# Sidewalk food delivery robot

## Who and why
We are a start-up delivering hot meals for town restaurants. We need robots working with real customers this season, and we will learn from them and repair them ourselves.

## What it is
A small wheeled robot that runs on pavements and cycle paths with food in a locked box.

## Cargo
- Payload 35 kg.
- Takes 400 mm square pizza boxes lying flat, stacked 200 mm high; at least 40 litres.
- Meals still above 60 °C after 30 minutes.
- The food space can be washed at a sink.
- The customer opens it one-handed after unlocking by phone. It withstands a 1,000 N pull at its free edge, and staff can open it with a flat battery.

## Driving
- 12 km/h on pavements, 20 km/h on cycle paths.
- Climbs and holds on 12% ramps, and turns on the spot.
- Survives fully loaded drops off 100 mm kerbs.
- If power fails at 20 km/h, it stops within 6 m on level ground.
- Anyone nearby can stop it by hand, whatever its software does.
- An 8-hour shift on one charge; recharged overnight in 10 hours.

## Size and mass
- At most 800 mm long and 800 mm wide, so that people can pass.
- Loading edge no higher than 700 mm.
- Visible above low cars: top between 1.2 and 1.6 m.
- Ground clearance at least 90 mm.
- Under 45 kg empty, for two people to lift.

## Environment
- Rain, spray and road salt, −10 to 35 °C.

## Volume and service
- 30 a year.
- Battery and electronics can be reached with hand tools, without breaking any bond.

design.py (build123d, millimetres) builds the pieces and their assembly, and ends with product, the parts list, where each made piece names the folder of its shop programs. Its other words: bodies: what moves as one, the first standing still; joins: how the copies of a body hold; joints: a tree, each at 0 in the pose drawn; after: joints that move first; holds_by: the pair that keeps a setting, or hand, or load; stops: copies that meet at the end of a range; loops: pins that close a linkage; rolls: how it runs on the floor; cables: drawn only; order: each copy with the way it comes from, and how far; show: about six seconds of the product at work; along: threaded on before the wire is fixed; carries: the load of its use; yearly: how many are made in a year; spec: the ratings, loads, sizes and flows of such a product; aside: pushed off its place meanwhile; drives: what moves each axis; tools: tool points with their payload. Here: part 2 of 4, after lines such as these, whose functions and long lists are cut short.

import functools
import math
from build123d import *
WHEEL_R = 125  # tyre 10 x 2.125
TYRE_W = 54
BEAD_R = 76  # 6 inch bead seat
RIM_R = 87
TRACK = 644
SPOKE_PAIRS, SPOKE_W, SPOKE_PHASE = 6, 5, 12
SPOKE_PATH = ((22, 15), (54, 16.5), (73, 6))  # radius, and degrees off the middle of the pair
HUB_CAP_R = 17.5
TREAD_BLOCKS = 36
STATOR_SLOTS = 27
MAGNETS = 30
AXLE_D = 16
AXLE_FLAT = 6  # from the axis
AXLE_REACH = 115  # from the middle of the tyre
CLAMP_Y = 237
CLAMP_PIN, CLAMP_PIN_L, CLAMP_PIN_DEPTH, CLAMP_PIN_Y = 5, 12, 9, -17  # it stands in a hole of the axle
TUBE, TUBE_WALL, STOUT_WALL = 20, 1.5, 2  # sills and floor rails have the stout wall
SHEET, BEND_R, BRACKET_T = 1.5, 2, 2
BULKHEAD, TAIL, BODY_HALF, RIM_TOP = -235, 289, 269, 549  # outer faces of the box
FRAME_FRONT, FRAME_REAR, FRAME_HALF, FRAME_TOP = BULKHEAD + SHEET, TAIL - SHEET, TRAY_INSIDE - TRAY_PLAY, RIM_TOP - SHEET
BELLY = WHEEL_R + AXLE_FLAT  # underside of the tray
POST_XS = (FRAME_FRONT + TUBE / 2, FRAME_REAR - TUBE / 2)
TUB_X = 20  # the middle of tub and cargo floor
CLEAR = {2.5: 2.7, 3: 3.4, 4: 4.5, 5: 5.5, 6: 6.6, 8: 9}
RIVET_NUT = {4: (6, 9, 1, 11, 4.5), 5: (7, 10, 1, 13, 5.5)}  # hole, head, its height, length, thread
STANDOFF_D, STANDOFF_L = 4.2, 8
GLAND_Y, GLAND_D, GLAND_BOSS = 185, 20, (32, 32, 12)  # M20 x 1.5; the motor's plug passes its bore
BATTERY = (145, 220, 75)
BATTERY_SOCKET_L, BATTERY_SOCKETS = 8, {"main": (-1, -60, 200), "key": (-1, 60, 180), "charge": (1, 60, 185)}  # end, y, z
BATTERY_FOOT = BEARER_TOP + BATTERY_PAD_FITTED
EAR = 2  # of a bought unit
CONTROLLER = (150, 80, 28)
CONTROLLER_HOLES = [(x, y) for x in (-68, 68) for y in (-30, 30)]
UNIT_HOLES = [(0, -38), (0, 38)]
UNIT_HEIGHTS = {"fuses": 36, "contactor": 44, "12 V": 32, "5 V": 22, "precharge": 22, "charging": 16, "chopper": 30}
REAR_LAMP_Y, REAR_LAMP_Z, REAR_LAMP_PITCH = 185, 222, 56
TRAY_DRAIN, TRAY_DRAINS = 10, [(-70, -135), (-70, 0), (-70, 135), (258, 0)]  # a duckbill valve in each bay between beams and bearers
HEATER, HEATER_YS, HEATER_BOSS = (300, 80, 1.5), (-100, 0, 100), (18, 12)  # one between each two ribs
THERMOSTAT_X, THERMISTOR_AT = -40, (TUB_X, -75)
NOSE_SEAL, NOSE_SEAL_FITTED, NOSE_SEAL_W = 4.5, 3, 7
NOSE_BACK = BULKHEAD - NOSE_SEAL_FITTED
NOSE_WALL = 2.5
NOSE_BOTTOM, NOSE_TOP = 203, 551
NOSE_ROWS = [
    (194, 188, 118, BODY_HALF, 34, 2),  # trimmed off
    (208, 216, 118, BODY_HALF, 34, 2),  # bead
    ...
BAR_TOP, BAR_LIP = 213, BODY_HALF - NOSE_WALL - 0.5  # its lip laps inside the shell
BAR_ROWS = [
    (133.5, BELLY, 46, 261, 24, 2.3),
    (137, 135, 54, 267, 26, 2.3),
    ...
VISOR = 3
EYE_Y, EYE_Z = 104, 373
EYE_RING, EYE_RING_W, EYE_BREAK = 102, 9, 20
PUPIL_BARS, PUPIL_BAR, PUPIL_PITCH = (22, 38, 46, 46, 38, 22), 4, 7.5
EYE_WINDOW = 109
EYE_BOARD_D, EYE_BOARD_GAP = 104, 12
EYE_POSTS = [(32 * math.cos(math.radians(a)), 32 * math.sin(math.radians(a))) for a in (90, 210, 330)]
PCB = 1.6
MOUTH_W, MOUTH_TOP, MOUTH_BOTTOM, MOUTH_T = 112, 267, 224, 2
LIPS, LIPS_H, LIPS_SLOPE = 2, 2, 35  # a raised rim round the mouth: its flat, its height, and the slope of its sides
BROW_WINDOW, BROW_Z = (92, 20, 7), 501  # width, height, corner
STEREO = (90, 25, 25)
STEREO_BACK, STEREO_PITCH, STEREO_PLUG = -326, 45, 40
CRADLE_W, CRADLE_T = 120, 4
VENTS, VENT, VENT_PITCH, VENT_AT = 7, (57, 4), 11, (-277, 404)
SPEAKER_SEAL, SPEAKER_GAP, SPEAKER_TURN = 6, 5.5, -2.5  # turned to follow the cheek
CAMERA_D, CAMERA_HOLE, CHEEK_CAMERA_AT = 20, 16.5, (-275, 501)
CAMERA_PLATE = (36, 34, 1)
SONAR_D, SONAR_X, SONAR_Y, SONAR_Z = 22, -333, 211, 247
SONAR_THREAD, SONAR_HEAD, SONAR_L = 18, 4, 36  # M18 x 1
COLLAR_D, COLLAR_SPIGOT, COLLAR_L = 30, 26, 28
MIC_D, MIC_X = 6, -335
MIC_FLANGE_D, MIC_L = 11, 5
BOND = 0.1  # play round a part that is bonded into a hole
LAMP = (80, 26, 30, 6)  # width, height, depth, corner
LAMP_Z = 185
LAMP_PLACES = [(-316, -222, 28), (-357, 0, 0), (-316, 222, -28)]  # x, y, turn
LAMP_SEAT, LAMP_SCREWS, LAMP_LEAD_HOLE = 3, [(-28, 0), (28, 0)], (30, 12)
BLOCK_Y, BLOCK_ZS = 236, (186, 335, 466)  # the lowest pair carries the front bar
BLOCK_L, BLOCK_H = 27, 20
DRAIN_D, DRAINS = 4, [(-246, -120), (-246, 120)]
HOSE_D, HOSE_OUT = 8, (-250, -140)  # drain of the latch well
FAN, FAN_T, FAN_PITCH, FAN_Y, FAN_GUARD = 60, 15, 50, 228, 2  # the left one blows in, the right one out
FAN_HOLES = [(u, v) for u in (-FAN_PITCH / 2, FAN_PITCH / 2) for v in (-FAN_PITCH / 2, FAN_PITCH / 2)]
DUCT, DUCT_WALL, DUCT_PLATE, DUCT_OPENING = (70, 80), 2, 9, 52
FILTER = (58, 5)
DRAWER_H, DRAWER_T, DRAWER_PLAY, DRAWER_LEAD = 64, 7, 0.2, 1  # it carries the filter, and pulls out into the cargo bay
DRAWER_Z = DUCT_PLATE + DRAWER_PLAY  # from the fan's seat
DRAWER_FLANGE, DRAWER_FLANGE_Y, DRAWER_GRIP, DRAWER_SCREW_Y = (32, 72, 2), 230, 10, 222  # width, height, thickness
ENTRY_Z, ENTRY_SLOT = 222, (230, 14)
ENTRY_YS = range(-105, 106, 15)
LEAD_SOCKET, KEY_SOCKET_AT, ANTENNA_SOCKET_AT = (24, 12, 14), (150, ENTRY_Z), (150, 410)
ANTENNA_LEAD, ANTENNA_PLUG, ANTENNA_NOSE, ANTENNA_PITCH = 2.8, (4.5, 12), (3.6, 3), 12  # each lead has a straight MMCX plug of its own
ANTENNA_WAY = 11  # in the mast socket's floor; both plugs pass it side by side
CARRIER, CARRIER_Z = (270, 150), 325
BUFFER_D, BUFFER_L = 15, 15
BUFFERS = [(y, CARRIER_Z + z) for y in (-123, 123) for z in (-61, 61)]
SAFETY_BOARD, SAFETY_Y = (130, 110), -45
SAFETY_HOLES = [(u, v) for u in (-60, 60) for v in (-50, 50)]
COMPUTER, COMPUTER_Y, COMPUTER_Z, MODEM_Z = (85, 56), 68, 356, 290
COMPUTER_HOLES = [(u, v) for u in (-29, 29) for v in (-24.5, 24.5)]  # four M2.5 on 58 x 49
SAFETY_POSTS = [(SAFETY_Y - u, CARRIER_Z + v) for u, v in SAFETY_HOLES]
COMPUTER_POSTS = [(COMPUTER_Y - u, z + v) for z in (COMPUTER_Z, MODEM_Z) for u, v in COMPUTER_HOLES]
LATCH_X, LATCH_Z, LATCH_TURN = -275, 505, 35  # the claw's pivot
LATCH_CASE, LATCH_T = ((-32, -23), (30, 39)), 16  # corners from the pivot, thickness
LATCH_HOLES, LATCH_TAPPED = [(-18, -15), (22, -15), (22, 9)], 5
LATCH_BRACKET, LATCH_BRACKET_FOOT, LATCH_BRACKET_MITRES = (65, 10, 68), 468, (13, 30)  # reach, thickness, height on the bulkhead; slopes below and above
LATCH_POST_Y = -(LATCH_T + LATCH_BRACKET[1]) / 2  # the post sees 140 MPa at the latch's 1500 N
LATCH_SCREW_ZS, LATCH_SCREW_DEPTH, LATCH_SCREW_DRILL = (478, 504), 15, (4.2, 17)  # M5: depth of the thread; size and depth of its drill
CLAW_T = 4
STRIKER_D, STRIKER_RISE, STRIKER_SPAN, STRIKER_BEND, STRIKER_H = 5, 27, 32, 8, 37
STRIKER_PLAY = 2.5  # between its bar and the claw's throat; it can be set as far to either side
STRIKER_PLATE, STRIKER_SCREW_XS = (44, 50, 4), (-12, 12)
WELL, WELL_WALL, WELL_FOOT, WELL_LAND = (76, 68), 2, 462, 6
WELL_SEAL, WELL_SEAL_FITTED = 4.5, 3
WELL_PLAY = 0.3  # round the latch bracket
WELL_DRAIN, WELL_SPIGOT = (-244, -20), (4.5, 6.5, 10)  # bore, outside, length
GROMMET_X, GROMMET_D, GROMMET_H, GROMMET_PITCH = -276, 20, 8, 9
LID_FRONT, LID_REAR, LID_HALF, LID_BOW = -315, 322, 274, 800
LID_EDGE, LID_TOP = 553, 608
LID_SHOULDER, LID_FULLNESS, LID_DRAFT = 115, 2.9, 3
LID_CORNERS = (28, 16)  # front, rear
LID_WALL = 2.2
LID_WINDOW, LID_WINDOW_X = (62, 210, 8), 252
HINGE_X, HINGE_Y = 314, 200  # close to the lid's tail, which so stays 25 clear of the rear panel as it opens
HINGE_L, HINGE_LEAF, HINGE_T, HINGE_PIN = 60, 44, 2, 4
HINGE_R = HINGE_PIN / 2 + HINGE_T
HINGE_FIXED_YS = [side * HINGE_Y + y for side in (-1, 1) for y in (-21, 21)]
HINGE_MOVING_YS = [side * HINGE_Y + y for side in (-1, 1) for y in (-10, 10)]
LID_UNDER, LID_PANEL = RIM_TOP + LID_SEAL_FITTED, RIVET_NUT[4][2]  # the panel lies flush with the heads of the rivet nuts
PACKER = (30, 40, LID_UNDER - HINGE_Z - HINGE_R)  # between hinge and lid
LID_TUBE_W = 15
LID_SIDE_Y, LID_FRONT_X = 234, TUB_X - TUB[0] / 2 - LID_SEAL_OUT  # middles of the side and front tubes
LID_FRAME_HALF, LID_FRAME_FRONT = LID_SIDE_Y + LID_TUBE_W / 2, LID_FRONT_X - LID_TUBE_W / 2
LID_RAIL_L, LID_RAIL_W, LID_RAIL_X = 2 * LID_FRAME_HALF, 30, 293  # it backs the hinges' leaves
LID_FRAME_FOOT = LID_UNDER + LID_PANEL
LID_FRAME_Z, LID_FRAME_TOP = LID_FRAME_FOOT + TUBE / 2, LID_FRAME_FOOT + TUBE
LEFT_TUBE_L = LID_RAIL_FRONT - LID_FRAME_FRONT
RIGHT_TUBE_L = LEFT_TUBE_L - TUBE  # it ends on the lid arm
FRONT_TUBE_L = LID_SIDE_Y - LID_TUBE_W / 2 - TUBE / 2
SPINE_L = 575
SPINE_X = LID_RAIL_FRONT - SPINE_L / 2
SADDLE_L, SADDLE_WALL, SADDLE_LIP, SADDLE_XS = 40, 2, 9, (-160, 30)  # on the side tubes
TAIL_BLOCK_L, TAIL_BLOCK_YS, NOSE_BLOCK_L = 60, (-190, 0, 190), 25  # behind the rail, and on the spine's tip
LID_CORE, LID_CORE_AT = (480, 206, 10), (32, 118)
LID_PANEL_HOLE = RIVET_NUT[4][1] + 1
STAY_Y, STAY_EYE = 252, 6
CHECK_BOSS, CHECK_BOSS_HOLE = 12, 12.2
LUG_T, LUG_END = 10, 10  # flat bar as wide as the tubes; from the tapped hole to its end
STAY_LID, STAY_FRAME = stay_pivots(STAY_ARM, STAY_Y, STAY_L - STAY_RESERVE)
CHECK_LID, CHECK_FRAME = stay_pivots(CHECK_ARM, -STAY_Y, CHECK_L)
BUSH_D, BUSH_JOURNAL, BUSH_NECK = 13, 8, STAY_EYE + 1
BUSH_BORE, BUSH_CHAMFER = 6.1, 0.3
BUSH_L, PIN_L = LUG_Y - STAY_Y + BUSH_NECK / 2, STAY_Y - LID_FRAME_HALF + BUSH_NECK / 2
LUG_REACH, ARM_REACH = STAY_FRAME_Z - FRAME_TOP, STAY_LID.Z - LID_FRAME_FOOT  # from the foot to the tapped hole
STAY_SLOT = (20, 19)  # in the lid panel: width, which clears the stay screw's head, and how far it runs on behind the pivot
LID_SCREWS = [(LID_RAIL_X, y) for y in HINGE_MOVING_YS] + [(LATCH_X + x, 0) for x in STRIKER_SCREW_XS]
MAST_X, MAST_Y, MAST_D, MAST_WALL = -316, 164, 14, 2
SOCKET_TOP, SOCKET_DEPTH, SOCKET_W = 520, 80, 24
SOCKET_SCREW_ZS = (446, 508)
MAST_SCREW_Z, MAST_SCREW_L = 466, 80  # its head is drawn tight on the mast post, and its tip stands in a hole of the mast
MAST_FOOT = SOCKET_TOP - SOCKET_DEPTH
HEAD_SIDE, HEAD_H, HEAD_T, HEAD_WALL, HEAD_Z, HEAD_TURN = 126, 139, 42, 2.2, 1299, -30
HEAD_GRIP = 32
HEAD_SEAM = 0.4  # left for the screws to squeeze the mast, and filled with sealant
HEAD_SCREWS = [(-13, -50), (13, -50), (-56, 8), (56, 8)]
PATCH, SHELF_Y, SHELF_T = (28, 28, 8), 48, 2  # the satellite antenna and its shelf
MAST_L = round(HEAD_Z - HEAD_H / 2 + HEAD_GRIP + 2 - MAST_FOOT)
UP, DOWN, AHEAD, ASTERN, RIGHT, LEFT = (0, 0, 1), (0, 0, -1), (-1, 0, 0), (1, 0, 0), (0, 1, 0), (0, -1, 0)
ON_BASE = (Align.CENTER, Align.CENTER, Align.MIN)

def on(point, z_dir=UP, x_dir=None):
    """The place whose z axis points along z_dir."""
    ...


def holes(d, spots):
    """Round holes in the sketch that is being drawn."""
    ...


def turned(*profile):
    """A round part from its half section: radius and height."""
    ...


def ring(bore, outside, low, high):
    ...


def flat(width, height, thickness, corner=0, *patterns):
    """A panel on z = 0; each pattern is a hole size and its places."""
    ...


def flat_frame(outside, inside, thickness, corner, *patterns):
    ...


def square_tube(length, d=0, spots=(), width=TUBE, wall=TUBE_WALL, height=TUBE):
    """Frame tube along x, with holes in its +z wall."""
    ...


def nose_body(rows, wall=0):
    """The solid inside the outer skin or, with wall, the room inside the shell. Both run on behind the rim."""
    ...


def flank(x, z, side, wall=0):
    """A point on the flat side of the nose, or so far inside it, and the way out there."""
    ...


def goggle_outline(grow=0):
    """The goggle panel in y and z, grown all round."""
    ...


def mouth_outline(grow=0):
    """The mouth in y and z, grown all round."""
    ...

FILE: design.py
def lamp_place(x, y, turn):
    return Pos(x, y, LAMP_Z) * Rot(0, 0, turn) * on((0, 0, 0), AHEAD, LEFT)


def lamp_window():
    width, height, _, corner = LAMP
    with BuildSketch(mode=Mode.PRIVATE) as window:
        RectangleRounded(width + 2 * BOND, height + 2 * BOND, corner + BOND)
    return window.sketch


def make_front_bar():
    with BuildPart() as bar:
        add(nose_body(BAR_ROWS))
        split(bisect_by=Plane.YZ.offset(NOSE_BACK), keep=Keep.BOTTOM)
        split(bisect_by=Plane.XY.offset(BAR_TOP), keep=Keep.BOTTOM)
        add(nose_body(BAR_ROWS, NOSE_WALL), mode=Mode.SUBTRACT)
        for place in LAMP_PLACES:
            extrude(lamp_place(*place) * lamp_window(), amount=LAMP[2] + 5, both=True, mode=Mode.SUBTRACT)
        with Locations(*[on((x, y, BELLY), DOWN) for x, y in DRAINS]):
            Hole(DRAIN_D / 2, 10)
        with Locations(on((*HOSE_OUT, BELLY), DOWN)):
            Hole((HOSE_D + 0.5) / 2, 10)
    return bar.part


def make_lamp_seat(k):
    """A cup that is bonded inside the front bar. Its floor sets the lamp's depth and aim, and two screws hold the lamp."""
    width, height, depth, corner = LAMP
    place = lamp_place(*LAMP_PLACES[k])
    with BuildPart() as seat:
        add(place * Pos(0, 0, -depth - LAMP_SEAT) * flat(width + 2 * LAMP_SEAT, height + 2 * LAMP_SEAT, depth + LAMP_SEAT, corner + LAMP_SEAT, (CLEAR[3], LAMP_SCREWS)))
        add(place * Pos(0, 0, -depth) * flat(width + 0.5, height + 0.5, depth + 1, corner + 0.25), mode=Mode.SUBTRACT)
        add(place * Pos(0, 0, -depth - LAMP_SEAT) * flat(*LAMP_LEAD_HOLE, LAMP_SEAT, 4), mode=Mode.SUBTRACT)
        add(nose_body(BAR_ROWS, NOSE_WALL), mode=Mode.INTERSECT)
    return seat.part


def make_left_lamp_seat():
    return make_lamp_seat(0)


def make_middle_lamp_seat():
    return make_lamp_seat(1)


def make_right_lamp_seat():
    return make_lamp_seat(2)


def make_sonar_collar(side):
    """The white boss round an ultrasonic sensor. Its shoulder follows the skin, and the sensor's nut bears on its inner end."""
    with BuildPart() as collar:
        with Locations(on((SONAR_X, side * SONAR_Y, SONAR_Z), ASTERN)):
            Cylinder(COLLAR_D / 2, COLLAR_L - 2, align=ON_BASE)
        fillet(collar.edges().filter_by(GeomType.CIRCLE).sort_by(Axis.X)[0], 2)
        add(nose_body(NOSE_ROWS), mode=Mode.SUBTRACT)
        with Locations(on((SONAR_X, side * SONAR_Y, SONAR_Z), AHEAD)):
            Cylinder(COLLAR_SPIGOT / 2, COLLAR_L, align=(Align.CENTER, Align.CENTER, Align.MAX))
            CounterBoreHole((SONAR_THREAD + 0.4) / 2, (SONAR_D + 0.4) / 2, SONAR_HEAD)
    return collar.part


def make_left_sonar_collar():
    return make_sonar_collar(-1)


def make_right_sonar_collar():
    return make_sonar_collar(1)


def make_camera_plate():
    return flat(*CAMERA_PLATE, 2, (CAMERA_HOLE, [(0, 0)]))


def make_nose_gasket():
    size = (2 * BODY_HALF, NOSE_TOP - BELLY)
    return flat_frame(size, [s - 2 * NOSE_SEAL_W for s in size], NOSE_SEAL, 5)


def make_shell_block():
    """Bonded inside the nose while it is screwed to a spare bulkhead. It stands on the bulkhead, z = 0, with its insert on the axis and the shell at +x."""
    wall_at = lambda z: flank(BULKHEAD - z, 0, 1, NOSE_WALL)[0].Y - BLOCK_Y
    step = BODY_HALF - NOSE_SEAL_W - 0.5 - BLOCK_Y
    with BuildPart() as block:
        with BuildSketch(Plane.XZ):
            Polygon((-7, 0), (step, 0), (step, NOSE_SEAL_FITTED), (wall_at(NOSE_SEAL_FITTED), NOSE_SEAL_FITTED), (wall_at(BLOCK_L), BLOCK_L), (24, BLOCK_L), (5, 13), (-7, 13), align=None)
        extrude(amount=BLOCK_H / 2, both=True)
        Hole(5 / 2)  # heat-set insert M4
    return block.part


def eye_pattern(play=0):
    """Two arcs round a striped pupil."""
    with BuildSketch(mode=Mode.PRIVATE) as eye:
        Circle(EYE_RING / 2 - play)
        Circle(EYE_RING / 2 - EYE_RING_W + play, mode=Mode.SUBTRACT)
        Rectangle(2 * EYE_RING, EYE_BREAK + 2 * play, mode=Mode.SUBTRACT)
        for k, length in enumerate(PUPIL_BARS):
            with Locations((0, PUPIL_PITCH * (k - 2.5))):
                SlotOverall(length - 2 * play, PUPIL_BAR - 2 * play)
    return eye.sketch


def make_goggle_panel():
    with BuildPart() as panel:
        with BuildSketch():
            add(goggle_outline().moved(Pos(0, -EYE_Z)))
            with Locations((-EYE_Y, 0), (EYE_Y, 0)):
                add(eye_pattern(), mode=Mode.SUBTRACT)
        extrude(amount=VISOR)
    return panel.part


def make_eye_diffuser():
    with BuildPart() as diffuser:
        with BuildSketch():
            add(eye_pattern(0.25))
        extrude(amount=VISOR)
        with BuildSketch():
            Circle(EYE_WINDOW / 2 - 0.5)
        extrude(amount=-NOSE_WALL)
        with BuildSketch(Plane.XY.offset(-NOSE_WALL)):
            with Locations(*EYE_POSTS):
                Circle(3.5)
                Circle(2.3 / 2, mode=Mode.SUBTRACT)  # pilot for a 2.9 tapping screw
        extrude(amount=-EYE_BOARD_GAP)
    return diffuser.part


def make_eye_board():
    with BuildPart() as board:
        with BuildSketch():
            Circle(EYE_BOARD_D / 2)
            holes(3.2, EYE_POSTS)
        extrude(amount=PCB)
    return board.part


def make_mouth_trim():
    with BuildPart() as mouth:
        with BuildSketch(Plane.YZ.offset(-320)):
            add(mouth_outline())
            with Locations((0, MOUTH_BOTTOM + 17)):
                Ellipse(21, 7, mode=Mode.SUBTRACT)  # tongue
        extrude(amount=60, dir=AHEAD)
        add(nose_body(NOSE_ROWS, -LIPS_H - MOUTH_T), mode=Mode.INTERSECT)
        add(nose_body(NOSE_ROWS, -LIPS_H), mode=Mode.SUBTRACT)
    return mouth.part


def make_brow_window():
    width, height, corner = BROW_WINDOW
    return flat(width - 2 * BOND, height - 2 * BOND, VISOR, corner - BOND)


def make_camera_cradle():
    """A bridge behind the stereo camera; its feet are bonded inside the brow."""
    with BuildPart() as cradle:
        with Locations((STEREO_BACK + CRADLE_T, 0, BROW_Z)):
            Box(50, CRADLE_W, STEREO[1], align=(Align.MAX, Align.CENTER, Align.CENTER))
        with Locations((STEREO_BACK, 0, BROW_Z)):
            Box(50, STEREO[0] + 6, STEREO[1], align=(Align.MAX, Align.CENTER, Align.CENTER), mode=Mode.SUBTRACT)
        add(nose_body(NOSE_ROWS, NOSE_WALL), mode=Mode.INTERSECT)
        with Locations(*[on((STEREO_BACK, y, BROW_Z), ASTERN) for y in (-STEREO_PITCH / 2, STEREO_PITCH / 2)]):
            Hole(CLEAR[3] / 2)
        with Locations(on((STEREO_BACK, STEREO_PLUG, BROW_Z), ASTERN)):
            Hole(6)
    return cradle.part


def make_speaker_gasket():
    return ring(34, 42, 0, SPEAKER_SEAL)


DUCT_SEATS = [on((VENT_AT[0], side * FAN_Y, VENT_AT[1]), (0, side, 0), AHEAD) for side in (-1, 1)]


def make_fan_duct():
    """Bonded inside a cheek, round its vents. The fan's guard lies on z = 0, and the filter's drawer comes in at -x."""
    cheek = section(nose_body(NOSE_ROWS, NOSE_WALL), Plane.XY.offset(VENT_AT[1] - DUCT[1] / 2), mode=Mode.PRIVATE)
    slot = DRAWER_T + 2 * DRAWER_PLAY
    with BuildPart() as duct:
        add(flat(FAN, FAN, DUCT_PLATE, 2 * DUCT_WALL))
        add(Pos(0, 0, DUCT_PLATE - DUCT_WALL) * flat(*DUCT, BODY_HALF - FAN_Y, 2 * DUCT_WALL))
        with BuildSketch(Plane.XY.offset(DUCT_PLATE + slot + DUCT_WALL)):
            RectangleRounded(*[size - 2 * DUCT_WALL for size in DUCT], DUCT_WALL)
        extrude(amount=BODY_HALF - FAN_Y, mode=Mode.SUBTRACT)
        extrude(DUCT_SEATS[1].inverse() * cheek, amount=DUCT[1], dir=RIGHT, mode=Mode.INTERSECT)
        with Locations((-DUCT_WALL, 0, DUCT_PLATE)):
            Box(DUCT[0], DRAWER_H + 2 * DRAWER_PLAY, slot, align=ON_BASE, mode=Mode.SUBTRACT)
        Hole(DUCT_OPENING / 2)
        with Locations(*[on((u, v, 0), DOWN) for u, v in FAN_HOLES]):
            Hole(5 / 2, DUCT_PLATE)  # heat-set insert M4
    return duct.part


def make_filter_drawer():
    """It slides through the bulkhead into the duct. Its flange and thumb screw lie in the cargo bay, bare once the tub is lifted out."""
    width, height, thickness = DRAWER_FLANGE
    rear, front = VENT_AT[0] - FRAME_FRONT, DRAWER_H / 2
    with BuildPart() as drawer:
        with Locations((rear, 0, DRAWER_Z)):
            Box(front - rear, DRAWER_H, DRAWER_T, align=(Align.MIN, Align.CENTER, Align.MIN))
        chamfer(drawer.faces().sort_by(Axis.X)[-1].edges(), DRAWER_LEAD)
        with Locations((0, 0, DRAWER_Z + DRAWER_T)):
            CounterBoreHole(DUCT_OPENING / 2, FILTER[0] / 2, FILTER[1])
        with BuildSketch(Plane((rear, 0, -FAN_Y), UP, AHEAD)):
            with Locations((DRAWER_FLANGE_Y, 0)):
                RectangleRounded(width, height, 3)
            holes(CLEAR[4], [(DRAWER_SCREW_Y, 0)])
        extrude(amount=thickness)
        with Locations((rear - thickness, 0, DRAWER_Z)):
            Box(DRAWER_GRIP, DRAWER_H / 2, thickness, align=(Align.MAX, Align.CENTER, Align.MIN))
    return drawer.part


def make_air_filter():
    with BuildPart() as pad:
        Cylinder(FILTER[0] / 2, FILTER[1], align=ON_BASE)
    return pad.part


# ================================================================ On the bulkhead
def make_carrier():
    local = lambda spots: [(-y, z - CARRIER_Z) for y, z in spots]
    with BuildPart() as carrier:
        add(flat(*CARRIER, SHEET, 6, (CLEAR[4], local(BUFFERS)), (STANDOFF_D, local(SAFETY_POSTS + COMPUTER_POSTS))))
        with BuildSketch():
            with Locations((-SAFETY_Y, 0)):
                RectangleRounded(SAFETY_BOARD[0] - 30, SAFETY_BOARD[1] - 10, 10)  # air behind the safety board
        extrude(amount=SHEET, mode=Mode.SUBTRACT)
    return carrier.part


def make_safety_board():
    return flat(*SAFETY_BOARD, PCB, 3, (3.2, SAFETY_HOLES))


LATCH_BRACKET_HOLES = [(LATCH_X + u - BULKHEAD, LATCH_Z + w - LATCH_BRACKET_FOOT) for u, w in LATCH_HOLES]


def make_latch_bracket():
    """A mitred flat bar. Its foot, at x = 0, is tapped M5 and drawn against bulkhead and latch post; the latch lies on its face at +y."""
    reach, thickness, height = LATCH_BRACKET
    below, above = (reach * math.tan(math.radians(angle)) for angle in LATCH_BRACKET_MITRES)
    with BuildPart() as bracket:
        with BuildSketch(Plane.XZ):
            Polygon((0, 0), (0, height), (-reach, height - above), (-reach, below), align=None)
            holes(CLEAR[4], LATCH_BRACKET_HOLES)
        extrude(amount=thickness / 2, both=True)
        with Locations(*[on((0, 0, z - LATCH_BRACKET_FOOT), ASTERN) for z in LATCH_SCREW_ZS]):
            CounterBoreHole(LATCH_SCREW_DRILL[0] / 2, 5 / 2, LATCH_SCREW_DEPTH, LATCH_SCREW_DRILL[1])
    return bracket.part


ROOF_WAY = Vector(NOSE_ROWS[-1][2], 0, NOSE_TOP - NOSE_ROWS[-1][0])
WELL_TOP = Plane((NOSE_BACK, 0, NOSE_TOP), ROOF_WAY, ROOF_WAY.cross(Vector(RIGHT))).offset(-NOSE_WALL - WELL_SEAL_FITTED)


def well_land():
    """The top of the well's three free walls; its ends meet the nose gasket."""
    start, front = -2, BULKHEAD - WELL[0] + WELL_WALL - NOSE_BACK
    with BuildSketch(mode=Mode.PRIVATE) as land:
        for grow, mode in ((WELL_LAND, Mode.ADD), (0, Mode.SUBTRACT)):
            with BuildSketch(mode=mode) as outline:
                with Locations((start, 0)):
                    Rectangle(start - front + grow, WELL[1] + 2 * (grow - WELL_WALL), align=(Align.MAX, Align.CENTER))
                fillet(outline.vertices().group_by(Axis.X)[0], WELL_WALL + grow)
    return land.sketch


def make_latch_well():
    """A cup round the latch, bonded to the bulkhead and sealed under the nose's roof. It carries no load. What falls through the striker's slot leaves by its hose."""
    length, width = WELL
    bore, outside, spigot = WELL_SPIGOT
    with BuildPart() as well:
        add(Pos(BULKHEAD - length / 2, 0, WELL_FOOT) * flat(length, width, NOSE_TOP - WELL_FOOT, 2 * WELL_WALL))
        split(bisect_by=WELL_TOP, keep=Keep.BOTTOM)
        extrude(WELL_TOP * well_land(), amount=-WELL_WALL)
        add(Pos(BULKHEAD - length / 2, 0, WELL_FOOT + WELL_WALL) * flat(length - 2 * WELL_WALL, width - 2 * WELL_WALL, NOSE_TOP - WELL_FOOT, WELL_WALL), mode=Mode.SUBTRACT)
        with Locations((BULKHEAD, 0, NOSE_TOP - NOSE_SEAL_W)):
            Box(NOSE_SEAL, width, NOSE_SEAL_W, align=(Align.MAX, Align.CENTER, Align.MIN), mode=Mode.SUBTRACT)  # under the nose gasket
        with Locations((GROMMET_X, 0, WELL_FOOT)):
            Cylinder(GROMMET_D / 2 + 3, GROMMET_H, align=ON_BASE)  # the leads leave above any standing water
            Hole(GROMMET_D / 2)
        with Locations((*WELL_DRAIN, WELL_FOOT - spigot)):
            Cylinder(outside / 2, spigot, align=ON_BASE)
            Cylinder(bore / 2, spigot + WELL_WALL, align=ON_BASE, mode=Mode.SUBTRACT)
        with Locations((BULKHEAD, LATCH_POST_Y, LATCH_BRACKET_FOOT - WELL_PLAY)):
            Box(WELL_WALL, LATCH_BRACKET[1] + 2 * WELL_PLAY, NOSE_TOP - WELL_FOOT, align=(Align.MAX, Align.CENTER, Align.MIN), mode=Mode.SUBTRACT)  # for the latch bracket
    return well.part


def make_well_gasket():
    with BuildPart() as gasket:
        extrude(well_land(), amount=WELL_SEAL)
    return gasket.part


# ================================================================ Lid
def lid_outline(inset, inward=0):
    """The lid in plan, so far inside its edge. Its corners widen toward the crown; inward is a parallel offset."""
    total = inset + inward
    half, front, rear, bow = LID_HALF - total, LID_FRONT + total, LID_REAR - total, LID_BOW - total
    corner = front + bow - math.sqrt(bow**2 - half**2)
    with BuildSketch(mode=Mode.PRIVATE) as outline:
        with BuildLine():
            Polyline((corner, -half), (rear, -half), (rear, half), (corner, half))
            ThreePointArc((corner, half), (front, 0), (corner, -half))
        make_face()
        fillet(outline.vertices().sort_by(Axis.X)[:2], LID_CORNERS[0] + inset / 4 - inward)
        fillet(outline.vertices().sort_by(Axis.X)[-2:], LID_CORNERS[1] + inset / 4 - inward)
    return outline.sketch


def lid_shoulder(turn):
    """How far in from the edge, and how far above it, the lid's shoulder runs."""
    rise = (LID_TOP - LID_EDGE) * math.sin(turn) ** (2 / LID_FULLNESS)
    return Vector(LID_SHOULDER * (1 - abs(math.cos(turn)) ** (2 / LID_FULLNESS)) + rise * math.tan(math.radians(LID_DRAFT)), rise)


@functools.cache
def lid_body(wall=0):
    """The cushion of the lid or, with wall, the room inside it."""
    shoulder = Edge.make_spline([lid_shoulder(math.pi / 2 * (k / 19) ** 1.5) for k in range(20)])
    wires = []
    for k in range(17):
        point, way = shoulder @ (k / 16) ** 1.3, shoulder % (k / 16) ** 1.3
        wires.append((Plane.XY.offset(LID_EDGE + point.Y - wall * way.X) * lid_outline(point.X, wall * way.Y)).face().outer_wire())
    return Solid.make_loft(wires)


def lid_window_prism(grow):
    length, width, corner = LID_WINDOW
    return Pos(LID_WINDOW_X, 0, LID_EDGE + 20) * flat(length + 2 * grow, width + 2 * grow, 50, corner + grow)


def make_lid_skin():
    with BuildPart() as skin:
        add(lid_body())
        add(lid_body(LID_WALL), mode=Mode.SUBTRACT)
        add(lid_window_prism(0), mode=Mode.SUBTRACT)
    return skin.part


def make_lid_window():
    """A dark pane let into the tail of the lid, on a flange that is bonded under the skin."""
    lap = 7
    with BuildPart() as pane:
        add(lid_window_prism(lap))
        add(lid_body(0.5), mode=Mode.INTERSECT)
        add(lid_body(LID_WALL + 2), mode=Mode.SUBTRACT)
        add(lid_window_prism(lap + 2) - lid_window_prism(-0.3) - lid_body(LID_WALL), mode=Mode.SUBTRACT)
    return pane.part


STRIKER_HOLES = [(0, -STRIKER_SPAN / 2), (0, STRIKER_SPAN / 2)]


def make_lid_panel():
    inner, outer = STAY_Y - STAY_SLOT[0] / 2, STAY_Y + STAY_SLOT[0] / 2
    with BuildPart() as panel:
        with BuildSketch():
            add(lid_outline(0.6, LID_WALL))
            holes(LID_PANEL_HOLE, LID_SCREWS)
            holes(10 + 2 * STRIKER_PLAY, [(LATCH_X, y) for _, y in STRIKER_HOLES])  # round the striker's upper nuts
            for side, lug_at, pivot in ((-1, CHECK_FRAME.X, CHECK_LID.X), (1, STAY_FRAME.X, STAY_LID.X)):
                front, step, rear = lug_at - TUBE / 2 - 4, lug_at + TUBE / 2 + 4, pivot + STAY_SLOT[1]
                corners = [(front, inner), (rear, inner), (rear, outer), (step, outer), (step, LID_HALF + 4), (front, LID_HALF + 4)]
                with BuildSketch(mode=Mode.SUBTRACT) as slot:  # for a stay and its lug
                    Polygon(*[(x, side * y) for x, y in corners[::side]], align=None)
                    fillet(slot.vertices(), 3)
        extrude(amount=LID_PANEL)
    return panel.part


def make_lid_core():
    return flat(*LID_CORE, 10)


SPINE_HOLES = [LATCH_X + x - SPINE_X for x in STRIKER_SCREW_XS]


def make_lid_rail():
    return square_tube(LID_RAIL_L, RIVET_NUT[4][0], HINGE_MOVING_YS, LID_RAIL_W)


def make_lid_spine():
    return square_tube(SPINE_L, RIVET_NUT[4][0], SPINE_HOLES)


CHECK_BOSS_X = CHECK_LID.X - LID_FRAME_FRONT - LEFT_TUBE_L / 2


def make_left_lid_tube():
    with BuildPart() as tube:
        add(square_tube(LEFT_TUBE_L, width=LID_TUBE_W))
        with Locations(on((CHECK_BOSS_X, 0, 0), RIGHT)):
            Hole(CHECK_BOSS_HOLE / 2)
    return tube.part


def make_right_lid_tube():
    return square_tube(RIGHT_TUBE_L, width=LID_TUBE_W)


def make_front_lid_tube():
    return square_tube(FRONT_TUBE_L, width=LID_TUBE_W)


def make_stay_boss():
    """Welded into both walls of the left lid tube, and tapped M6."""
    return ring(6, CHECK_BOSS, -LID_TUBE_W, 0)

def lug(reach, thickness):
    """Flat bar with its foot at -x. What it carries stands on z = 0."""
    with BuildPart(mode=Mode.PRIVATE) as bar:
        with Locations((-reach, 0, 0)):
            Box(reach + LUG_END, TUBE, thickness, align=(Align.MIN, Align.CENTER, Align.MAX))
        Hole(6 / 2)  # tapped M6
    return bar.part


def make_lid_arm():
    """Upright between lid rail and right lid tube, it holds the gas spring's pivot above the hinge."""
    with BuildPart() as arm:
        add(lug(ARM_REACH, LID_TUBE_W))
    return arm.part


def make_lid_saddle():
    """It straddles a side tube and reaches over the stay to the skin's shoulder, at +y."""
    inner, outer = LID_SIDE_Y - LID_TUBE_W / 2 - SADDLE_WALL, LID_FRAME_HALF + SADDLE_WALL
    with BuildPart() as saddle:
        with Locations((0, inner, LID_FRAME_TOP)):
            Box(SADDLE_L, LID_HALF - inner, LID_TOP - LID_FRAME_TOP, align=(Align.CENTER, Align.MIN, Align.MIN))
        add(lid_body(LID_WALL), mode=Mode.INTERSECT)
        with Locations((0, inner + SADDLE_WALL, LID_FRAME_TOP + SADDLE_WALL)):
            Box(SADDLE_L, LID_TUBE_W, SADDLE_LIP + SADDLE_WALL, align=(Align.CENTER, Align.MIN, Align.MIN), mode=Mode.SUBTRACT)
        with Locations((0, inner + SADDLE_WALL / 2, LID_FRAME_TOP), (0, outer - SADDLE_WALL / 2, LID_FRAME_TOP)):
            Box(SADDLE_L, SADDLE_WALL - BOND * 2, SADDLE_LIP, align=(Align.CENTER, Align.CENTER, Align.MAX))
    return saddle.part


def make_tail_block():
    """A wedge between lid rail and the skin's tail, by which the robot's rear may be lifted."""
    with BuildPart() as block:
        with Locations((LID_RAIL_X + LID_RAIL_W / 2, 0, LID_FRAME_FOOT)):
            Box(LID_RAIL_W, TAIL_BLOCK_L, TUBE, align=(Align.MIN, Align.CENTER, Align.MIN))
        add(lid_body(LID_WALL), mode=Mode.INTERSECT)
    return block.part


def make_nose_block():
    """It ties the skin's front edge to the spine, over the striker."""
    with BuildPart() as block:
        with Locations((SPINE_X - SPINE_L / 2, 0, LID_FRAME_TOP)):
            Box(NOSE_BLOCK_L, TUBE, LID_TOP - LID_FRAME_TOP, align=(Align.MIN, Align.CENTER, Align.MIN))
        add(lid_body(LID_WALL), mode=Mode.INTERSECT)
    return block.part


def make_hinge_packer():
    return flat(*PACKER, 3, (CLEAR[4], [(0, y + HINGE_Y) for y in HINGE_MOVING_YS[:2]]))


def make_striker_plate():
    """Its slots set the striker along the lid; the striker's nuts set its height."""
    with BuildPart() as plate:
        with BuildSketch():
            RectangleRounded(*STRIKER_PLATE[:2], 5)
            holes(CLEAR[5], STRIKER_HOLES)
            with Locations(*[(x, 0) for x in STRIKER_SCREW_XS]):
                SlotCenterToCenter(2 * STRIKER_PLAY, CLEAR[4], mode=Mode.SUBTRACT)
        extrude(amount=STRIKER_PLATE[2])
    return plate.part


def make_striker():
    """A U-bolt, M5 at both ends; its bar lies along y."""
    half = STRIKER_SPAN / 2
    with BuildPart() as striker:
        with BuildLine():
            FilletPolyline((0, -half, STRIKER_H), (0, -half, 0), (0, half, 0), (0, half, STRIKER_H), radius=STRIKER_BEND)
        with BuildSketch(Plane.XY.offset(STRIKER_H)):
            with Locations((0, -half)):
                Circle(STRIKER_D / 2)
        sweep()
    return striker.part


def make_stay_lug():
    """One stands on each top side rail."""
    with BuildPart() as stay_lug:
        add(lug(LUG_REACH, LUG_T))
    return stay_lug.part


def make_stay_bush():
    """A stay's eye runs on its neck; an M6 screw clamps it."""
    with BuildPart() as bush:
        Cylinder(BUSH_D / 2, BUSH_L - BUSH_NECK, align=ON_BASE)
        Cylinder(BUSH_JOURNAL / 2, BUSH_L, align=ON_BASE)
        chamfer(bush.edges().filter_by(GeomType.CIRCLE).sort_by(Axis.Z)[-1], BUSH_CHAMFER)
        Hole(BUSH_BORE / 2)
    return bush.part


# ================================================================ Mast
def make_mast():
    """The hole in its rear wall takes the tip of the mast screw, which keeps it from lifting and turning."""
    with BuildPart() as mast:
        add(ring(MAST_D - 2 * MAST_WALL, MAST_D, 0, MAST_L))
        with Locations(on((MAST_D / 2, 0, MAST_SCREW_Z - MAST_FOOT), ASTERN)):
            Hole(CLEAR[6] / 2, MAST_D / 2)
    return mast.part


def make_mast_socket():
    """Upright on the mast's axis, with the mast's foot on z = 0; the face at +x stands on the bulkhead."""
    reach, floor = BULKHEAD - MAST_X, 6
    with BuildPart() as socket:
        with BuildSketch(Plane.XY.offset(-floor)):
            Circle(SOCKET_W / 2)
            Rectangle(reach, SOCKET_W, align=(Align.MIN, Align.CENTER))
        extrude(amount=SOCKET_DEPTH + floor)
        with BuildSketch(Plane.XZ):
            for low, high in ((2, MAST_SCREW_Z - MAST_FOOT - 8), (MAST_SCREW_Z - MAST_FOOT + 8, SOCKET_DEPTH - 8)):
                with Locations((reach / 2 - 2, (low + high) / 2)):
                    RectangleRounded(reach - 30, high - low, 5)
        extrude(amount=SOCKET_W, both=True, mode=Mode.SUBTRACT)
        with Locations((0, 0, SOCKET_DEPTH)):
            CounterSinkHole(MAST_D / 2 + BOND, MAST_D / 2 + 1, SOCKET_DEPTH, 90)
            Hole(ANTENNA_WAY / 2)
        with Locations(*[on((reach, 0, z - MAST_FOOT), ASTERN) for z in SOCKET_SCREW_ZS]):
            Hole(6 / 2, 12)  # heat-set insert M5
        with Locations(on((reach, 0, MAST_SCREW_Z - MAST_FOOT), ASTERN)):
            Hole(7 / 2, 11)  # heat-set insert M6
            Hole(6.4 / 2, reach)
    return socket.part


def head_half():
    """Half of the diamond, open at z = 0, with a saddle for the mast at -y."""
    depth = HEAD_T / 2
    with BuildPart(mode=Mode.PRIVATE) as half:
        with BuildSketch(Plane.XY.offset(HEAD_SEAM / 2)) as outline:
            Rectangle(HEAD_SIDE, HEAD_SIDE, rotation=45)
            Rectangle(HEAD_H, HEAD_H, mode=Mode.INTERSECT)
            fillet(outline.vertices(), 8)
        extrude(amount=depth - HEAD_SEAM / 2)
        fillet(half.edges().group_by(Axis.Z)[-1], 3)
        offset(amount=-HEAD_WALL, openings=half.faces().sort_by(Axis.Z)[0])
        with BuildSketch(Plane.XY.offset(HEAD_SEAM / 2)):
            with Locations((0, -HEAD_H / 2 + 1)):
                Rectangle(36, HEAD_GRIP - 1, align=(Align.CENTER, Align.MIN))
            with Locations(*HEAD_SCREWS[2:]):
                Circle(5)
        extrude(amount=depth - 1.2)
        with Locations(on((0, -HEAD_H / 2, 0), RIGHT)):
            Cylinder(MAST_D / 2, HEAD_GRIP + 1, align=ON_BASE, mode=Mode.SUBTRACT)
    return half.part


def make_head_front():
    with BuildPart() as half:
        add(head_half())
        with BuildSketch(Plane.XZ.offset(-SHELF_Y)):
            with Locations((0, HEAD_T / 2 - 1)):
                Rectangle(PATCH[0] + 4, HEAD_T / 2 + PATCH[1] / 2, align=(Align.CENTER, Align.MAX))
            holes(8, [(0, 0)])  # for the lead
        extrude(amount=SHELF_T)
        with Locations(*HEAD_SCREWS):
            Cylinder(2.3 / 2, 14, align=ON_BASE, mode=Mode.SUBTRACT)  # pilot for a 2.9 tapping screw
    return half.part


def make_head_back():
    with BuildPart() as half:
        add(head_half())
        with Locations(*[(x, y, HEAD_T / 2) for x, y in HEAD_SCREWS]):
            CounterBoreHole(3.2 / 2, 6.2 / 2, HEAD_T / 2 - 6)
    return half.part


# ================================================================ Bought: the hub motor wheel. Its axis is z, outward
def make_motor_axle():
    with BuildPart() as axle:
        add(turned((0, -AXLE_REACH), (7.5, -AXLE_REACH), (AXLE_D / 2, 0.5 - AXLE_REACH), (AXLE_D / 2, -42), (8.5, -41), (8.5, -18), (11, -18), (11, 9), (7.5, 9), (7.5, 20), (0, 20)))
        with Locations((AXLE_FLAT, 0, -AXLE_REACH)):
            Box(5, AXLE_D, 66, align=(Align.MIN, Align.CENTER, Align.MIN), mode=Mode.SUBTRACT)
        add(turned((0, -AXLE_REACH), (4, -AXLE_REACH), (4, -8), (0, -8)), mode=Mode.SUBTRACT)  # cable way
        with Locations(on((0, 0, -12), ASTERN)):
            Cylinder(3.5, 12, align=ON_BASE, mode=Mode.SUBTRACT)
        with Locations(on((0, 0, CLAMP_Y + CLAMP_PIN_Y - TRACK / 2), AHEAD)):
            Cylinder((CLAMP_PIN + 0.5) / 2, AXLE_D, align=ON_BASE, mode=Mode.SUBTRACT)  # for the clamp's pin
    return axle.part


def stator_teeth():
    with BuildSketch(mode=Mode.PRIVATE) as lamination:
        Circle(64)
        Circle(61, mode=Mode.SUBTRACT)
        with PolarLocations(62.5, STATOR_SLOTS, 180 / STATOR_SLOTS):
            Rectangle(6, 2.5, mode=Mode.SUBTRACT)
        with PolarLocations(54, STATOR_SLOTS):
            Rectangle(16, 5.5)
        Circle(47)
        Circle(42, mode=Mode.SUBTRACT)
    return lamination.sketch


def make_stator_core():
    with BuildPart() as core:
        extrude(stator_teeth(), amount=13, both=True)
        add(turned((11, -7), (16, -7), (16, -1.5), (43, -1.5), (43, 1.5), (16, 1.5), (16, 7), (11, 7)))
    return core.part


def make_stator_winding():
    with BuildPart() as winding:
        with BuildSketch(Plane.YZ.offset(48), mode=Mode.PRIVATE) as turns:
            RectangleRounded(10.6, 33, 4)
            Rectangle(5.5, 26, mode=Mode.SUBTRACT)
        coil = extrude(turns.sketch, amount=11.5, mode=Mode.PRIVATE)
        with PolarLocations(0, STATOR_SLOTS):
            add(coil)
        add(ring(92, 100, -16, -14))  # links from coil to coil
    return winding.part


def make_hall_board():
    with BuildPart() as board:
        with BuildSketch(Plane.XY.offset(-16.5)):
            Circle(60)
            Circle(48, mode=Mode.SUBTRACT)
            Polygon((0, 0), (80, -40), (80, 40), align=None, mode=Mode.INTERSECT)
        extrude(amount=-PCB)
    return board.part


def make_brake_magnet():
    """Coil, springs, armature, middle plate and pressure plate, on the stator's web."""
    with BuildPart() as magnet:
        add(turned((29, -1.5), (40, -1.5), (40, -17.5), (43, -17.5), (43, -27.4), (41, -27.4), (41, -19), (29, -19)))
        for face in (-21.7, -25.9):
            add(ring(58, 84, face - 1.5, face))
    return magnet.part


def make_brake_disc():
    """Lined on both faces, and splined to the boss of the motor cover"""
    return ring(48, 80, -21.6, -19.1)


def make_second_brake_disc():
    return ring(48, 80, -25.8, -23.3)


def make_lead_seal():
    """The lead is potted in the axle, and this cap is moulded onto both."""
    return turned((3.5, 10 - AXLE_REACH), (3.5, -1.5 - AXLE_REACH), (7, -1.5 - AXLE_REACH), (7, -AXLE_REACH), (4, -AXLE_REACH), (4, 10 - AXLE_REACH)).split(Plane.YZ.offset(AXLE_FLAT), Keep.BOTTOM)


def make_magnet_ring():
    with BuildPart() as magnets:
        with BuildSketch():
            Circle(67.5)
            Circle(64.5, mode=Mode.SUBTRACT)
            with PolarLocations(65, MAGNETS):
                Rectangle(4, 1, mode=Mode.SUBTRACT)
        extrude(amount=13, both=True)
    return magnets.part


def make_rotor_can():
    return turned((67.5, -19), (71.5, -19), (71.5, 21), (HUB_CAP_R, 25), (HUB_CAP_R, 32), (HUB_CAP_R - 1.5, 33), (0, 33), (0, 22), (14, 22), (14, 20), (17.5, 20), (17.5, 9), (21.5, 9), (21.5, 21), (67.5, 18.5))


def make_wheel_rim():
    with BuildPart() as rim:
        with BuildSketch():
            Circle(HUB_CAP_R + 6)
            for k in range(SPOKE_PAIRS):
                for side in (-1, 1):
                    path = [Vector(r, 0).rotate(Axis.Z, SPOKE_PHASE + 360 / SPOKE_PAIRS * k + side * turn) for r, turn in SPOKE_PATH]
                    for a, b in zip(path, path[1:]):
                        with Locations((a + b) / 2):
                            SlotCenterToCenter((b - a).length, SPOKE_W, rotation=math.degrees(math.atan2((b - a).Y, (b - a).X)))
        extrude(amount=40)
        add(turned((HUB_CAP_R, 25), (71.5, 21), (72.5, 21), (72.5, 23.5), (55, 28.5), (HUB_CAP_R + 6, 33), (HUB_CAP_R, 33)), mode=Mode.INTERSECT)
        add(turned((71.5, -19), (BEAD_R - 1, -19), (BEAD_R - 1, -23), (RIM_R, -23), (RIM_R, -19), (BEAD_R, -19), (BEAD_R, 19), (RIM_R, 19), (RIM_R, 25), (RIM_R - 3, 26), (RIM_R - 6, 23), (74.5, 23), (73.5, 25), (71.5, 25)))
    return rim.part


def make_motor_cover():
    with BuildPart() as cover:
        add(turned((BEAD_R - 1, -19), (67.5, -19), (62, -22), (54, -28), (24, -32), (24, -18), (20, -18), (20, -30), (15, -30), (15, -37), (24, -37), (26, -35), (55, -31), (65, -23), (BEAD_R - 1, -23)))
        with Locations((0, 0, -24)):
            with PolarLocations(70, 6):
                Cylinder(3.5, 2)  # heads of the cover screws
    return cover.part


def make_tyre():
    half = TYRE_W / 2
    with BuildPart() as tyre:
        with BuildSketch(Plane.XZ):
            with BuildLine():
                Polyline((RIM_R, 14), (BEAD_R, 14), (BEAD_R, 19), (RIM_R + 1, 19))
                ThreePointArc((RIM_R + 1, 19), (102, half), (117, 22))
                ThreePointArc((117, 22), (WHEEL_R, 0), (117, -22))
                ThreePointArc((117, -22), (102, -half), (RIM_R + 1, -19))
                Polyline((RIM_R + 1, -19), (BEAD_R, -19), (BEAD_R, -14), (RIM_R, -14))
                ThreePointArc((RIM_R, -14), (101, 4 - half), (113, -18))
                ThreePointArc((113, -18), (WHEEL_R - 6, 0), (113, 18))
                ThreePointArc((113, 18), (101, half - 4), (RIM_R, 14))
            make_face()
        revolve(axis=Axis.Z)
        for side in (-1, 1):
            add(ring(2 * WHEEL_R - 6, 2 * WHEEL_R + 2, side * 5, side * 7.5), mode=Mode.SUBTRACT)
            with BuildSketch(Plane.XZ.offset(-1.5), mode=Mode.PRIVATE) as groove:
                Polygon((121.5, side * 9), (127, side * 9), (127, side * 30), (110, side * 30), (115, side * 20), align=None)
            sipe = extrude(groove.sketch, amount=3, dir=LEFT, mode=Mode.PRIVATE)
            with PolarLocations(0, TREAD_BLOCKS, 5 + 2.5 * side):
                add(sipe, mode=Mode.SUBTRACT)
    return tyre.part


def make_tyre_valve():
    return turned((0, 0), (3, 0), (3, 3), (4, 3), (4, 11), (3, 12), (0, 12))


def make_shaft_seal():
    return turned((8.5, -34), (8.5, -35.5), (11, -37), (15, -37), (15, -30), (13.5, -30), (13.5, -35), (11, -35))


# ================================================================ Other bought units: outlines only
def make_battery():
    with BuildPart() as pack:
        Box(*BATTERY, align=ON_BASE)
        fillet(pack.edges(), 4)
        with Locations(*[(end * BATTERY[0] / 2, y, z - BATTERY_FOOT) for end, y, z in BATTERY_SOCKETS.values()]):
            Box(2 * BATTERY_SOCKET_L, 22, 12)  # keyed sockets: XT90, signal, XT30
    return pack.part


def make_motor_controller():
    length, width, height = CONTROLLER
    with BuildPart() as controller:
        add(flat(length, width, EAR, 4, (CLEAR[4], CONTROLLER_HOLES)))
        add(flat(length - 30, width, height - 4, 3))
        with Locations((-48, 0, 0), (48, 0, 0)):
            Box(16, 50, height, align=ON_BASE)  # motor, Hall and brake sockets
        with Locations((-20, 0, 0), (20, 0, 0)):
            Box(14, 30, height, align=ON_BASE)  # signal and XT60 sockets
    return controller.part


def floor_unit(width, height, ribs=0):
    """A case on two ears, with its terminal field on top."""
    with BuildPart(mode=Mode.PRIVATE) as unit:
        add(flat(20, 88, EAR, 6, (CLEAR[4], UNIT_HOLES)))
        add(flat(width, 62, height - 4, 3))
        add(flat(36, 56, height, 2))
        if ribs:
            with Locations((-width / 2, 0, height / 2), (width / 2, 0, height / 2)):
                with GridLocations(0, 7, 1, ribs):
                    Box(16, 3.5, height, mode=Mode.SUBTRACT)
    return unit.part


def make_fuse_block():
    return floor_unit(50, UNIT_HEIGHTS["fuses"])


def make_contactor():
    return floor_unit(42, UNIT_HEIGHTS["contactor"])


def make_main_converter():
    return floor_unit(70, UNIT_HEIGHTS["12 V"], 7)


def make_logic_converter():
    return floor_unit(58, UNIT_HEIGHTS["5 V"], 7)


def make_precharge_relay():
    return floor_unit(42, UNIT_HEIGHTS["precharge"])


def make_charge_guard():
    return floor_unit(40, UNIT_HEIGHTS["charging"])


def make_brake_chopper():
    return floor_unit(50, UNIT_HEIGHTS["chopper"])


def make_latch_case():
    """Its origin is the claw's pivot, and the striker comes from +y. Gearmotor, spring and switches are inside."""
    (left, low), (right, high) = LATCH_CASE
    mouth, floor = STRIKER_D / 2 + STRIKER_PLAY, STRIKER_RISE - STRIKER_D / 2 - 3
    with BuildPart() as case:
        with BuildSketch():
            with Locations((left, low)):
                RectangleRounded(right - left, high - low, 3, align=Align.MIN)
            Polygon((-mouth, floor), (mouth, floor), (mouth, high - 4), (mouth + 4, high), (-mouth - 4, high), (-mouth, high - 4), align=None, mode=Mode.SUBTRACT)
        extrude(amount=LATCH_T / 2, both=True)
        with Locations((left + 2, -10)):
            Box(-left + 10, high + 10, CLAW_T + 1, align=(Align.MIN, Align.MIN, Align.CENTER), mode=Mode.SUBTRACT)
        Cylinder(3.04, LATCH_T, mode=Mode.SUBTRACT)
        with Locations(*[(u, w, LATCH_T / 2) for u, w in LATCH_HOLES]):
            Hole(4 / 2, LATCH_TAPPED)
    return case.part


def make_claw():
    """The striker pushes it aside by its ramp, and its spring snaps it back. The hook lies straight above the pivot, so that a pull does not turn it."""
    throat, hook = -STRIKER_D / 2 - STRIKER_PLAY, STRIKER_RISE + STRIKER_D / 2 + 0.1
    with BuildPart() as claw:
        with BuildSketch():
            Circle(8)
            Polygon((8, 0), (throat, 19), (throat, hook), (3.5, hook), (3.5, hook + 1), (-4, 38), (-9, 38), (-12, 33), (-12, 12), (-8, 0), align=None)
        extrude(amount=CLAW_T / 2, both=True)
        Cylinder(3, LATCH_T)
    return claw.part


def make_well_grommet():
    with BuildPart() as grommet:
        add(turned((0, 0), (GROMMET_D / 2, 0), (GROMMET_D / 2, GROMMET_H), (GROMMET_D / 2 + 2, GROMMET_H), (GROMMET_D / 2 + 2, GROMMET_H + 2), (0, GROMMET_H + 2)))
        with Locations((-GROMMET_PITCH / 2, 0), (GROMMET_PITCH / 2, 0)):
            Hole(5 / 2)
    return grommet.part


def make_heater():
    """A silicone pad with its thermostat and thermal fuse in a boss underneath."""
    with BuildPart() as pad:
        add(flat(*HEATER, 10))
        with Locations((THERMOSTAT_X - TUB_X, 0, -HEATER_BOSS[1])):
            Cylinder(HEATER_BOSS[0] / 2, HEATER_BOSS[1], align=ON_BASE)
    return pad.part


def make_drain_valve():
    """A duckbill that lets water out and none in. Its groove snaps over the sheet, whose top is z = 0."""
    r = TRAY_DRAIN / 2
    return turned((3, 0.8), (r + 2, 0.5), (r + 2, 0), (r, 0), (r, -SHEET), (r + 0.8, -SHEET), (r - 1, -4), (0.8, -11), (0, -11), (0, -9.5), (3, -3))


def make_antenna_socket():
    """One pole is male and one female, so that the leads cannot be swapped."""
    with BuildPart() as socket:
        add(flat(*LEAD_SOCKET, 2))
        with Locations((-ANTENNA_PITCH / 2, 0, LEAD_SOCKET[2]), (ANTENNA_PITCH / 2, 0, LEAD_SOCKET[2])):
            Hole(ANTENNA_NOSE[0] / 2, ANTENNA_NOSE[1])
    return socket.part


def make_antenna_plug():
    """A sleeve crimped on the lead, whose core is its pin"""
    (d, length), (nose, depth), bore = ANTENNA_PLUG, ANTENNA_NOSE, ANTENNA_LEAD / 2
    return turned((bore, -depth), (nose / 2, -depth), (nose / 2, 0), (d / 2, 0), (d / 2, length / 3), (nose / 2, length / 3), (nose / 2, length), (bore, length))


def panel_nut(d, across, height):
    with BuildPart(mode=Mode.PRIVATE) as nut:
        with BuildSketch():
            RegularPolygon(across / 2, 6, major_radius=False)
            Circle(d / 2, mode=Mode.SUBTRACT)
        extrude(amount=height)
    return nut.part


def make_cable_gland():
    with BuildPart() as gland:
        add(turned((7.5, -8), (GLAND_D / 2, -8), (GLAND_D / 2, 8), (12, 8), (12, 19), (8, 25), (3.5, 25), (3.5, 14), (7.5, 14)))
        add(panel_nut(GLAND_D - 2, 24, 5.5))
    return gland.part


def make_cable_entry():
    """Each grommet is slit to the edge, so that leads are laid in with their plugs on."""
    with BuildPart() as strip:
        add(flat(ENTRY_SLOT[0] + 12, ENTRY_SLOT[1] + 12, 4, 8))
        add(Pos(0, 0, -SHEET - 2) * flat(ENTRY_SLOT[0] - 0.4, ENTRY_SLOT[1] - 0.4, 6, 4))
        with Locations(*[(-y, 0) for y in ENTRY_YS]):
            Hole(3.3)
            Box(0.4, ENTRY_SLOT[1], 20, align=(Align.CENTER, Align.MIN, Align.CENTER), mode=Mode.SUBTRACT)
    return strip.part


def make_stop_body():
    return turned((0, -14), (10, -14), (10, -11), (11, -11), (11, 0), (14.75, 0), (14.75, 8), (9, 8), (9, 14), (0, 14))


def make_stop_head():
    return turned((0, 14), (16, 14), (20, 20), (20, 26), (15, 31), (0, 32))


def make_stop_contacts():
    with BuildPart() as contacts:
        with Locations((0, 0, -30)):
            Box(26, 28, 18.5, align=ON_BASE)
        add(ring(0, 20, -14, -10), mode=Mode.SUBTRACT)
    return contacts.part


def make_charge_socket():
    """Its flange lies behind the panel, z = 0; the plug comes from +z."""
    with BuildPart() as socket:
        add(turned((0, -7.5), (8, -7.5), (8, -2.5), (9.5, -2.5), (9.5, 0), (8, 0), (8, 11), (6.3, 11), (6.3, 2), (0, 2)))
        with PolarLocations(3.8, 3):
            Cylinder(1, 21)
    return socket.part


def make_charge_cap():
    return turned((8, 3), (9.5, 3), (9.5, 10.5), (8.5, 11.5), (0, 11.5), (0, 9.5), (8, 9.5))


def make_key_switch():
    with BuildPart() as switch:
        add(turned((0, -26), (6.5, -26), (6.5, -12), (8, -12), (8, 0), (10.5, 0), (10.5, 1.5), (9, 3), (6, 3), (6, 2), (0, 2)))
        Box(8, 1.8, 12, mode=Mode.SUBTRACT)  # keyway
    return switch.part


def make_camera():
    return turned((0, -28), (7, -28), (7, -12), (8, -12), (8, 0), (CAMERA_D / 2, 0), (CAMERA_D / 2, 1.5), (8.5, 2), (7, 0.5), (4, 1.5), (0, 2))


def make_stereo_camera():
    with BuildPart() as camera:
        add(flat(*STEREO, 10))
        with Locations((-25, 0, STEREO[2]), (0, 0, STEREO[2]), (25, 0, STEREO[2])):
            Hole(5, 1)
        with Locations((-STEREO_PITCH / 2, 0), (STEREO_PITCH / 2, 0)):
            Hole(1.5, 6)
    return camera.part


def make_sonar():
    return turned((0, -SONAR_L), (SONAR_THREAD / 2, -SONAR_L), (SONAR_THREAD / 2, -SONAR_HEAD), (SONAR_D / 2, -SONAR_HEAD), (SONAR_D / 2, -1), (10, 0), (8, 0), (7.5, -0.6), (7, 0), (0, 0))


def make_front_lamp():
    width, height, depth, corner = LAMP
    with BuildPart() as lamp:
        with BuildSketch():
            RectangleRounded(width, height, corner)
        extrude(amount=-depth)
        with GridLocations(25, 0, 3, 1):
            add(turned((0, 0), (11, 0), (10, 2), (6, 3.5), (0, 4)))
        with Locations(*[on((u, v, -depth), DOWN) for u, v in LAMP_SCREWS]):
            Hole(3 / 2, 6)
    return lamp.part


def make_rear_lamp():
    with BuildPart() as lamp:
        add(flat(70, 24, EAR, 10, (CLEAR[4], [(-REAR_LAMP_PITCH / 2, 0), (REAR_LAMP_PITCH / 2, 0)])))
        add(flat(44, 22, 11, 8))
        fillet(lamp.edges().group_by(Axis.Z)[-1], 3)
    return lamp.part


def make_speaker():
    return turned((0, -2.5), (17.4, -0.3), (17.4, 0), (20, 0), (20, -1.5), (16.3, -3), (8.5, -3), (8.5, -5.5), (0, -5.5))


def make_microphone():
    return turned((0, 0), (MIC_D / 2, 0), (MIC_D / 2, -NOSE_WALL), (MIC_FLANGE_D / 2, -NOSE_WALL), (MIC_FLANGE_D / 2, -MIC_L), (0, -MIC_L))


def make_fan():
    """The air leaves through the struts, at z = 0."""
    with BuildPart() as fan:
        add(flat(FAN, FAN, FAN_T, 4, (4.3, FAN_HOLES), (57, [(0, 0)])))
        Cylinder(14.5, FAN_T - 1, align=ON_BASE)
        with PolarLocations(21, 3, 30):
            Box(17, 3, 2.4, align=ON_BASE)
        with Locations((0, 0, 8.5)):
            with PolarLocations(20, 7):
                Box(14, 12, 1, rotation=(40, 0, 0))  # blades
    return fan.part


def make_fan_guard():
    with BuildPart() as guard:
        add(flat(FAN, FAN, FAN_GUARD, 4, (4.3, FAN_HOLES), (55, [(0, 0)])))
        for bore in (20, 37):
            add(ring(bore, bore + 3, 0, FAN_GUARD))
        with PolarLocations(19.5, 4, 45):
            Box(18, 2, FAN_GUARD, align=ON_BASE)
    return guard.part


def make_rubber_buffer():
    return turned((0, -10), (2, -10), (2, 0), (BUFFER_D / 2, 0), (BUFFER_D / 2, BUFFER_L), (2, BUFFER_L), (2, BUFFER_L - 5), (0, BUFFER_L - 5))


def small_board(chip):
    """A board of 85 x 56 with a row of sockets at each end."""
    with BuildPart(mode=Mode.PRIVATE) as board:
        add(flat(*COMPUTER, PCB, 3, (CLEAR[2.5], COMPUTER_HOLES)))
        Box(*chip, align=ON_BASE)
        with Locations((-35, 0), (35, 0)):
            Box(15, 40, 14, align=ON_BASE)
        with Locations((0, 24)):
            Box(48, 6, 10, align=ON_BASE)
    return board.part


def make_computer():
    with BuildPart() as computer:
        add(small_board((40, 36, 20)))
        with Locations((0, 0, 7)):
            with GridLocations(4.6, 0, 8, 1):
                Box(2.8, 36, 13, align=ON_BASE, mode=Mode.SUBTRACT)  # heat sink
    return computer.part


def make_modem():
    return small_board((42, 30, 7))


def hinge_leaf(way, knuckles):
    """A leaf toward -x, under (way -1) or over (way 1) the pin, which lies along y."""
    with BuildPart(mode=Mode.PRIVATE) as leaf:
        with Locations((-(HINGE_LEAF + HINGE_R + 0.3) / 2, 0, way * (HINGE_R - HINGE_T / 2))):
            Box(HINGE_LEAF - HINGE_R - 0.3, HINGE_L, HINGE_T)
        for y, length in knuckles:
            with Locations((-HINGE_R, y, way * (HINGE_R - HINGE_T / 2))):
                Box(2 * HINGE_R, length, HINGE_T)
            with Locations(on((0, y, 0), RIGHT)):
                Cylinder(HINGE_R, length)
    return leaf.part


def make_hinge_fixed_leaf():
    with BuildPart() as leaf:
        add(hinge_leaf(-1, [(-22.5, 15), (22.5, 15)]))
        with Locations(on((0, 0, 0), RIGHT)):
            Cylinder(HINGE_PIN / 2, HINGE_L)
        with Locations(*[(POST_XS[1] - HINGE_X, y + HINGE_Y) for y in HINGE_FIXED_YS[:2]]):
            Hole(CLEAR[4] / 2)
    return leaf.part


def make_hinge_moving_leaf():
    with BuildPart() as leaf:
        add(hinge_leaf(1, [(0, 29.6)]))
        with Locations(on((0, 0, 0), RIGHT)):
            Cylinder(HINGE_PIN / 2 + 0.04, HINGE_L, mode=Mode.SUBTRACT)
        with Locations(*[(LID_RAIL_X - HINGE_X, y + HINGE_Y) for y in HINGE_MOVING_YS[:2]]):
            Hole(CLEAR[4] / 2)
    return leaf.part
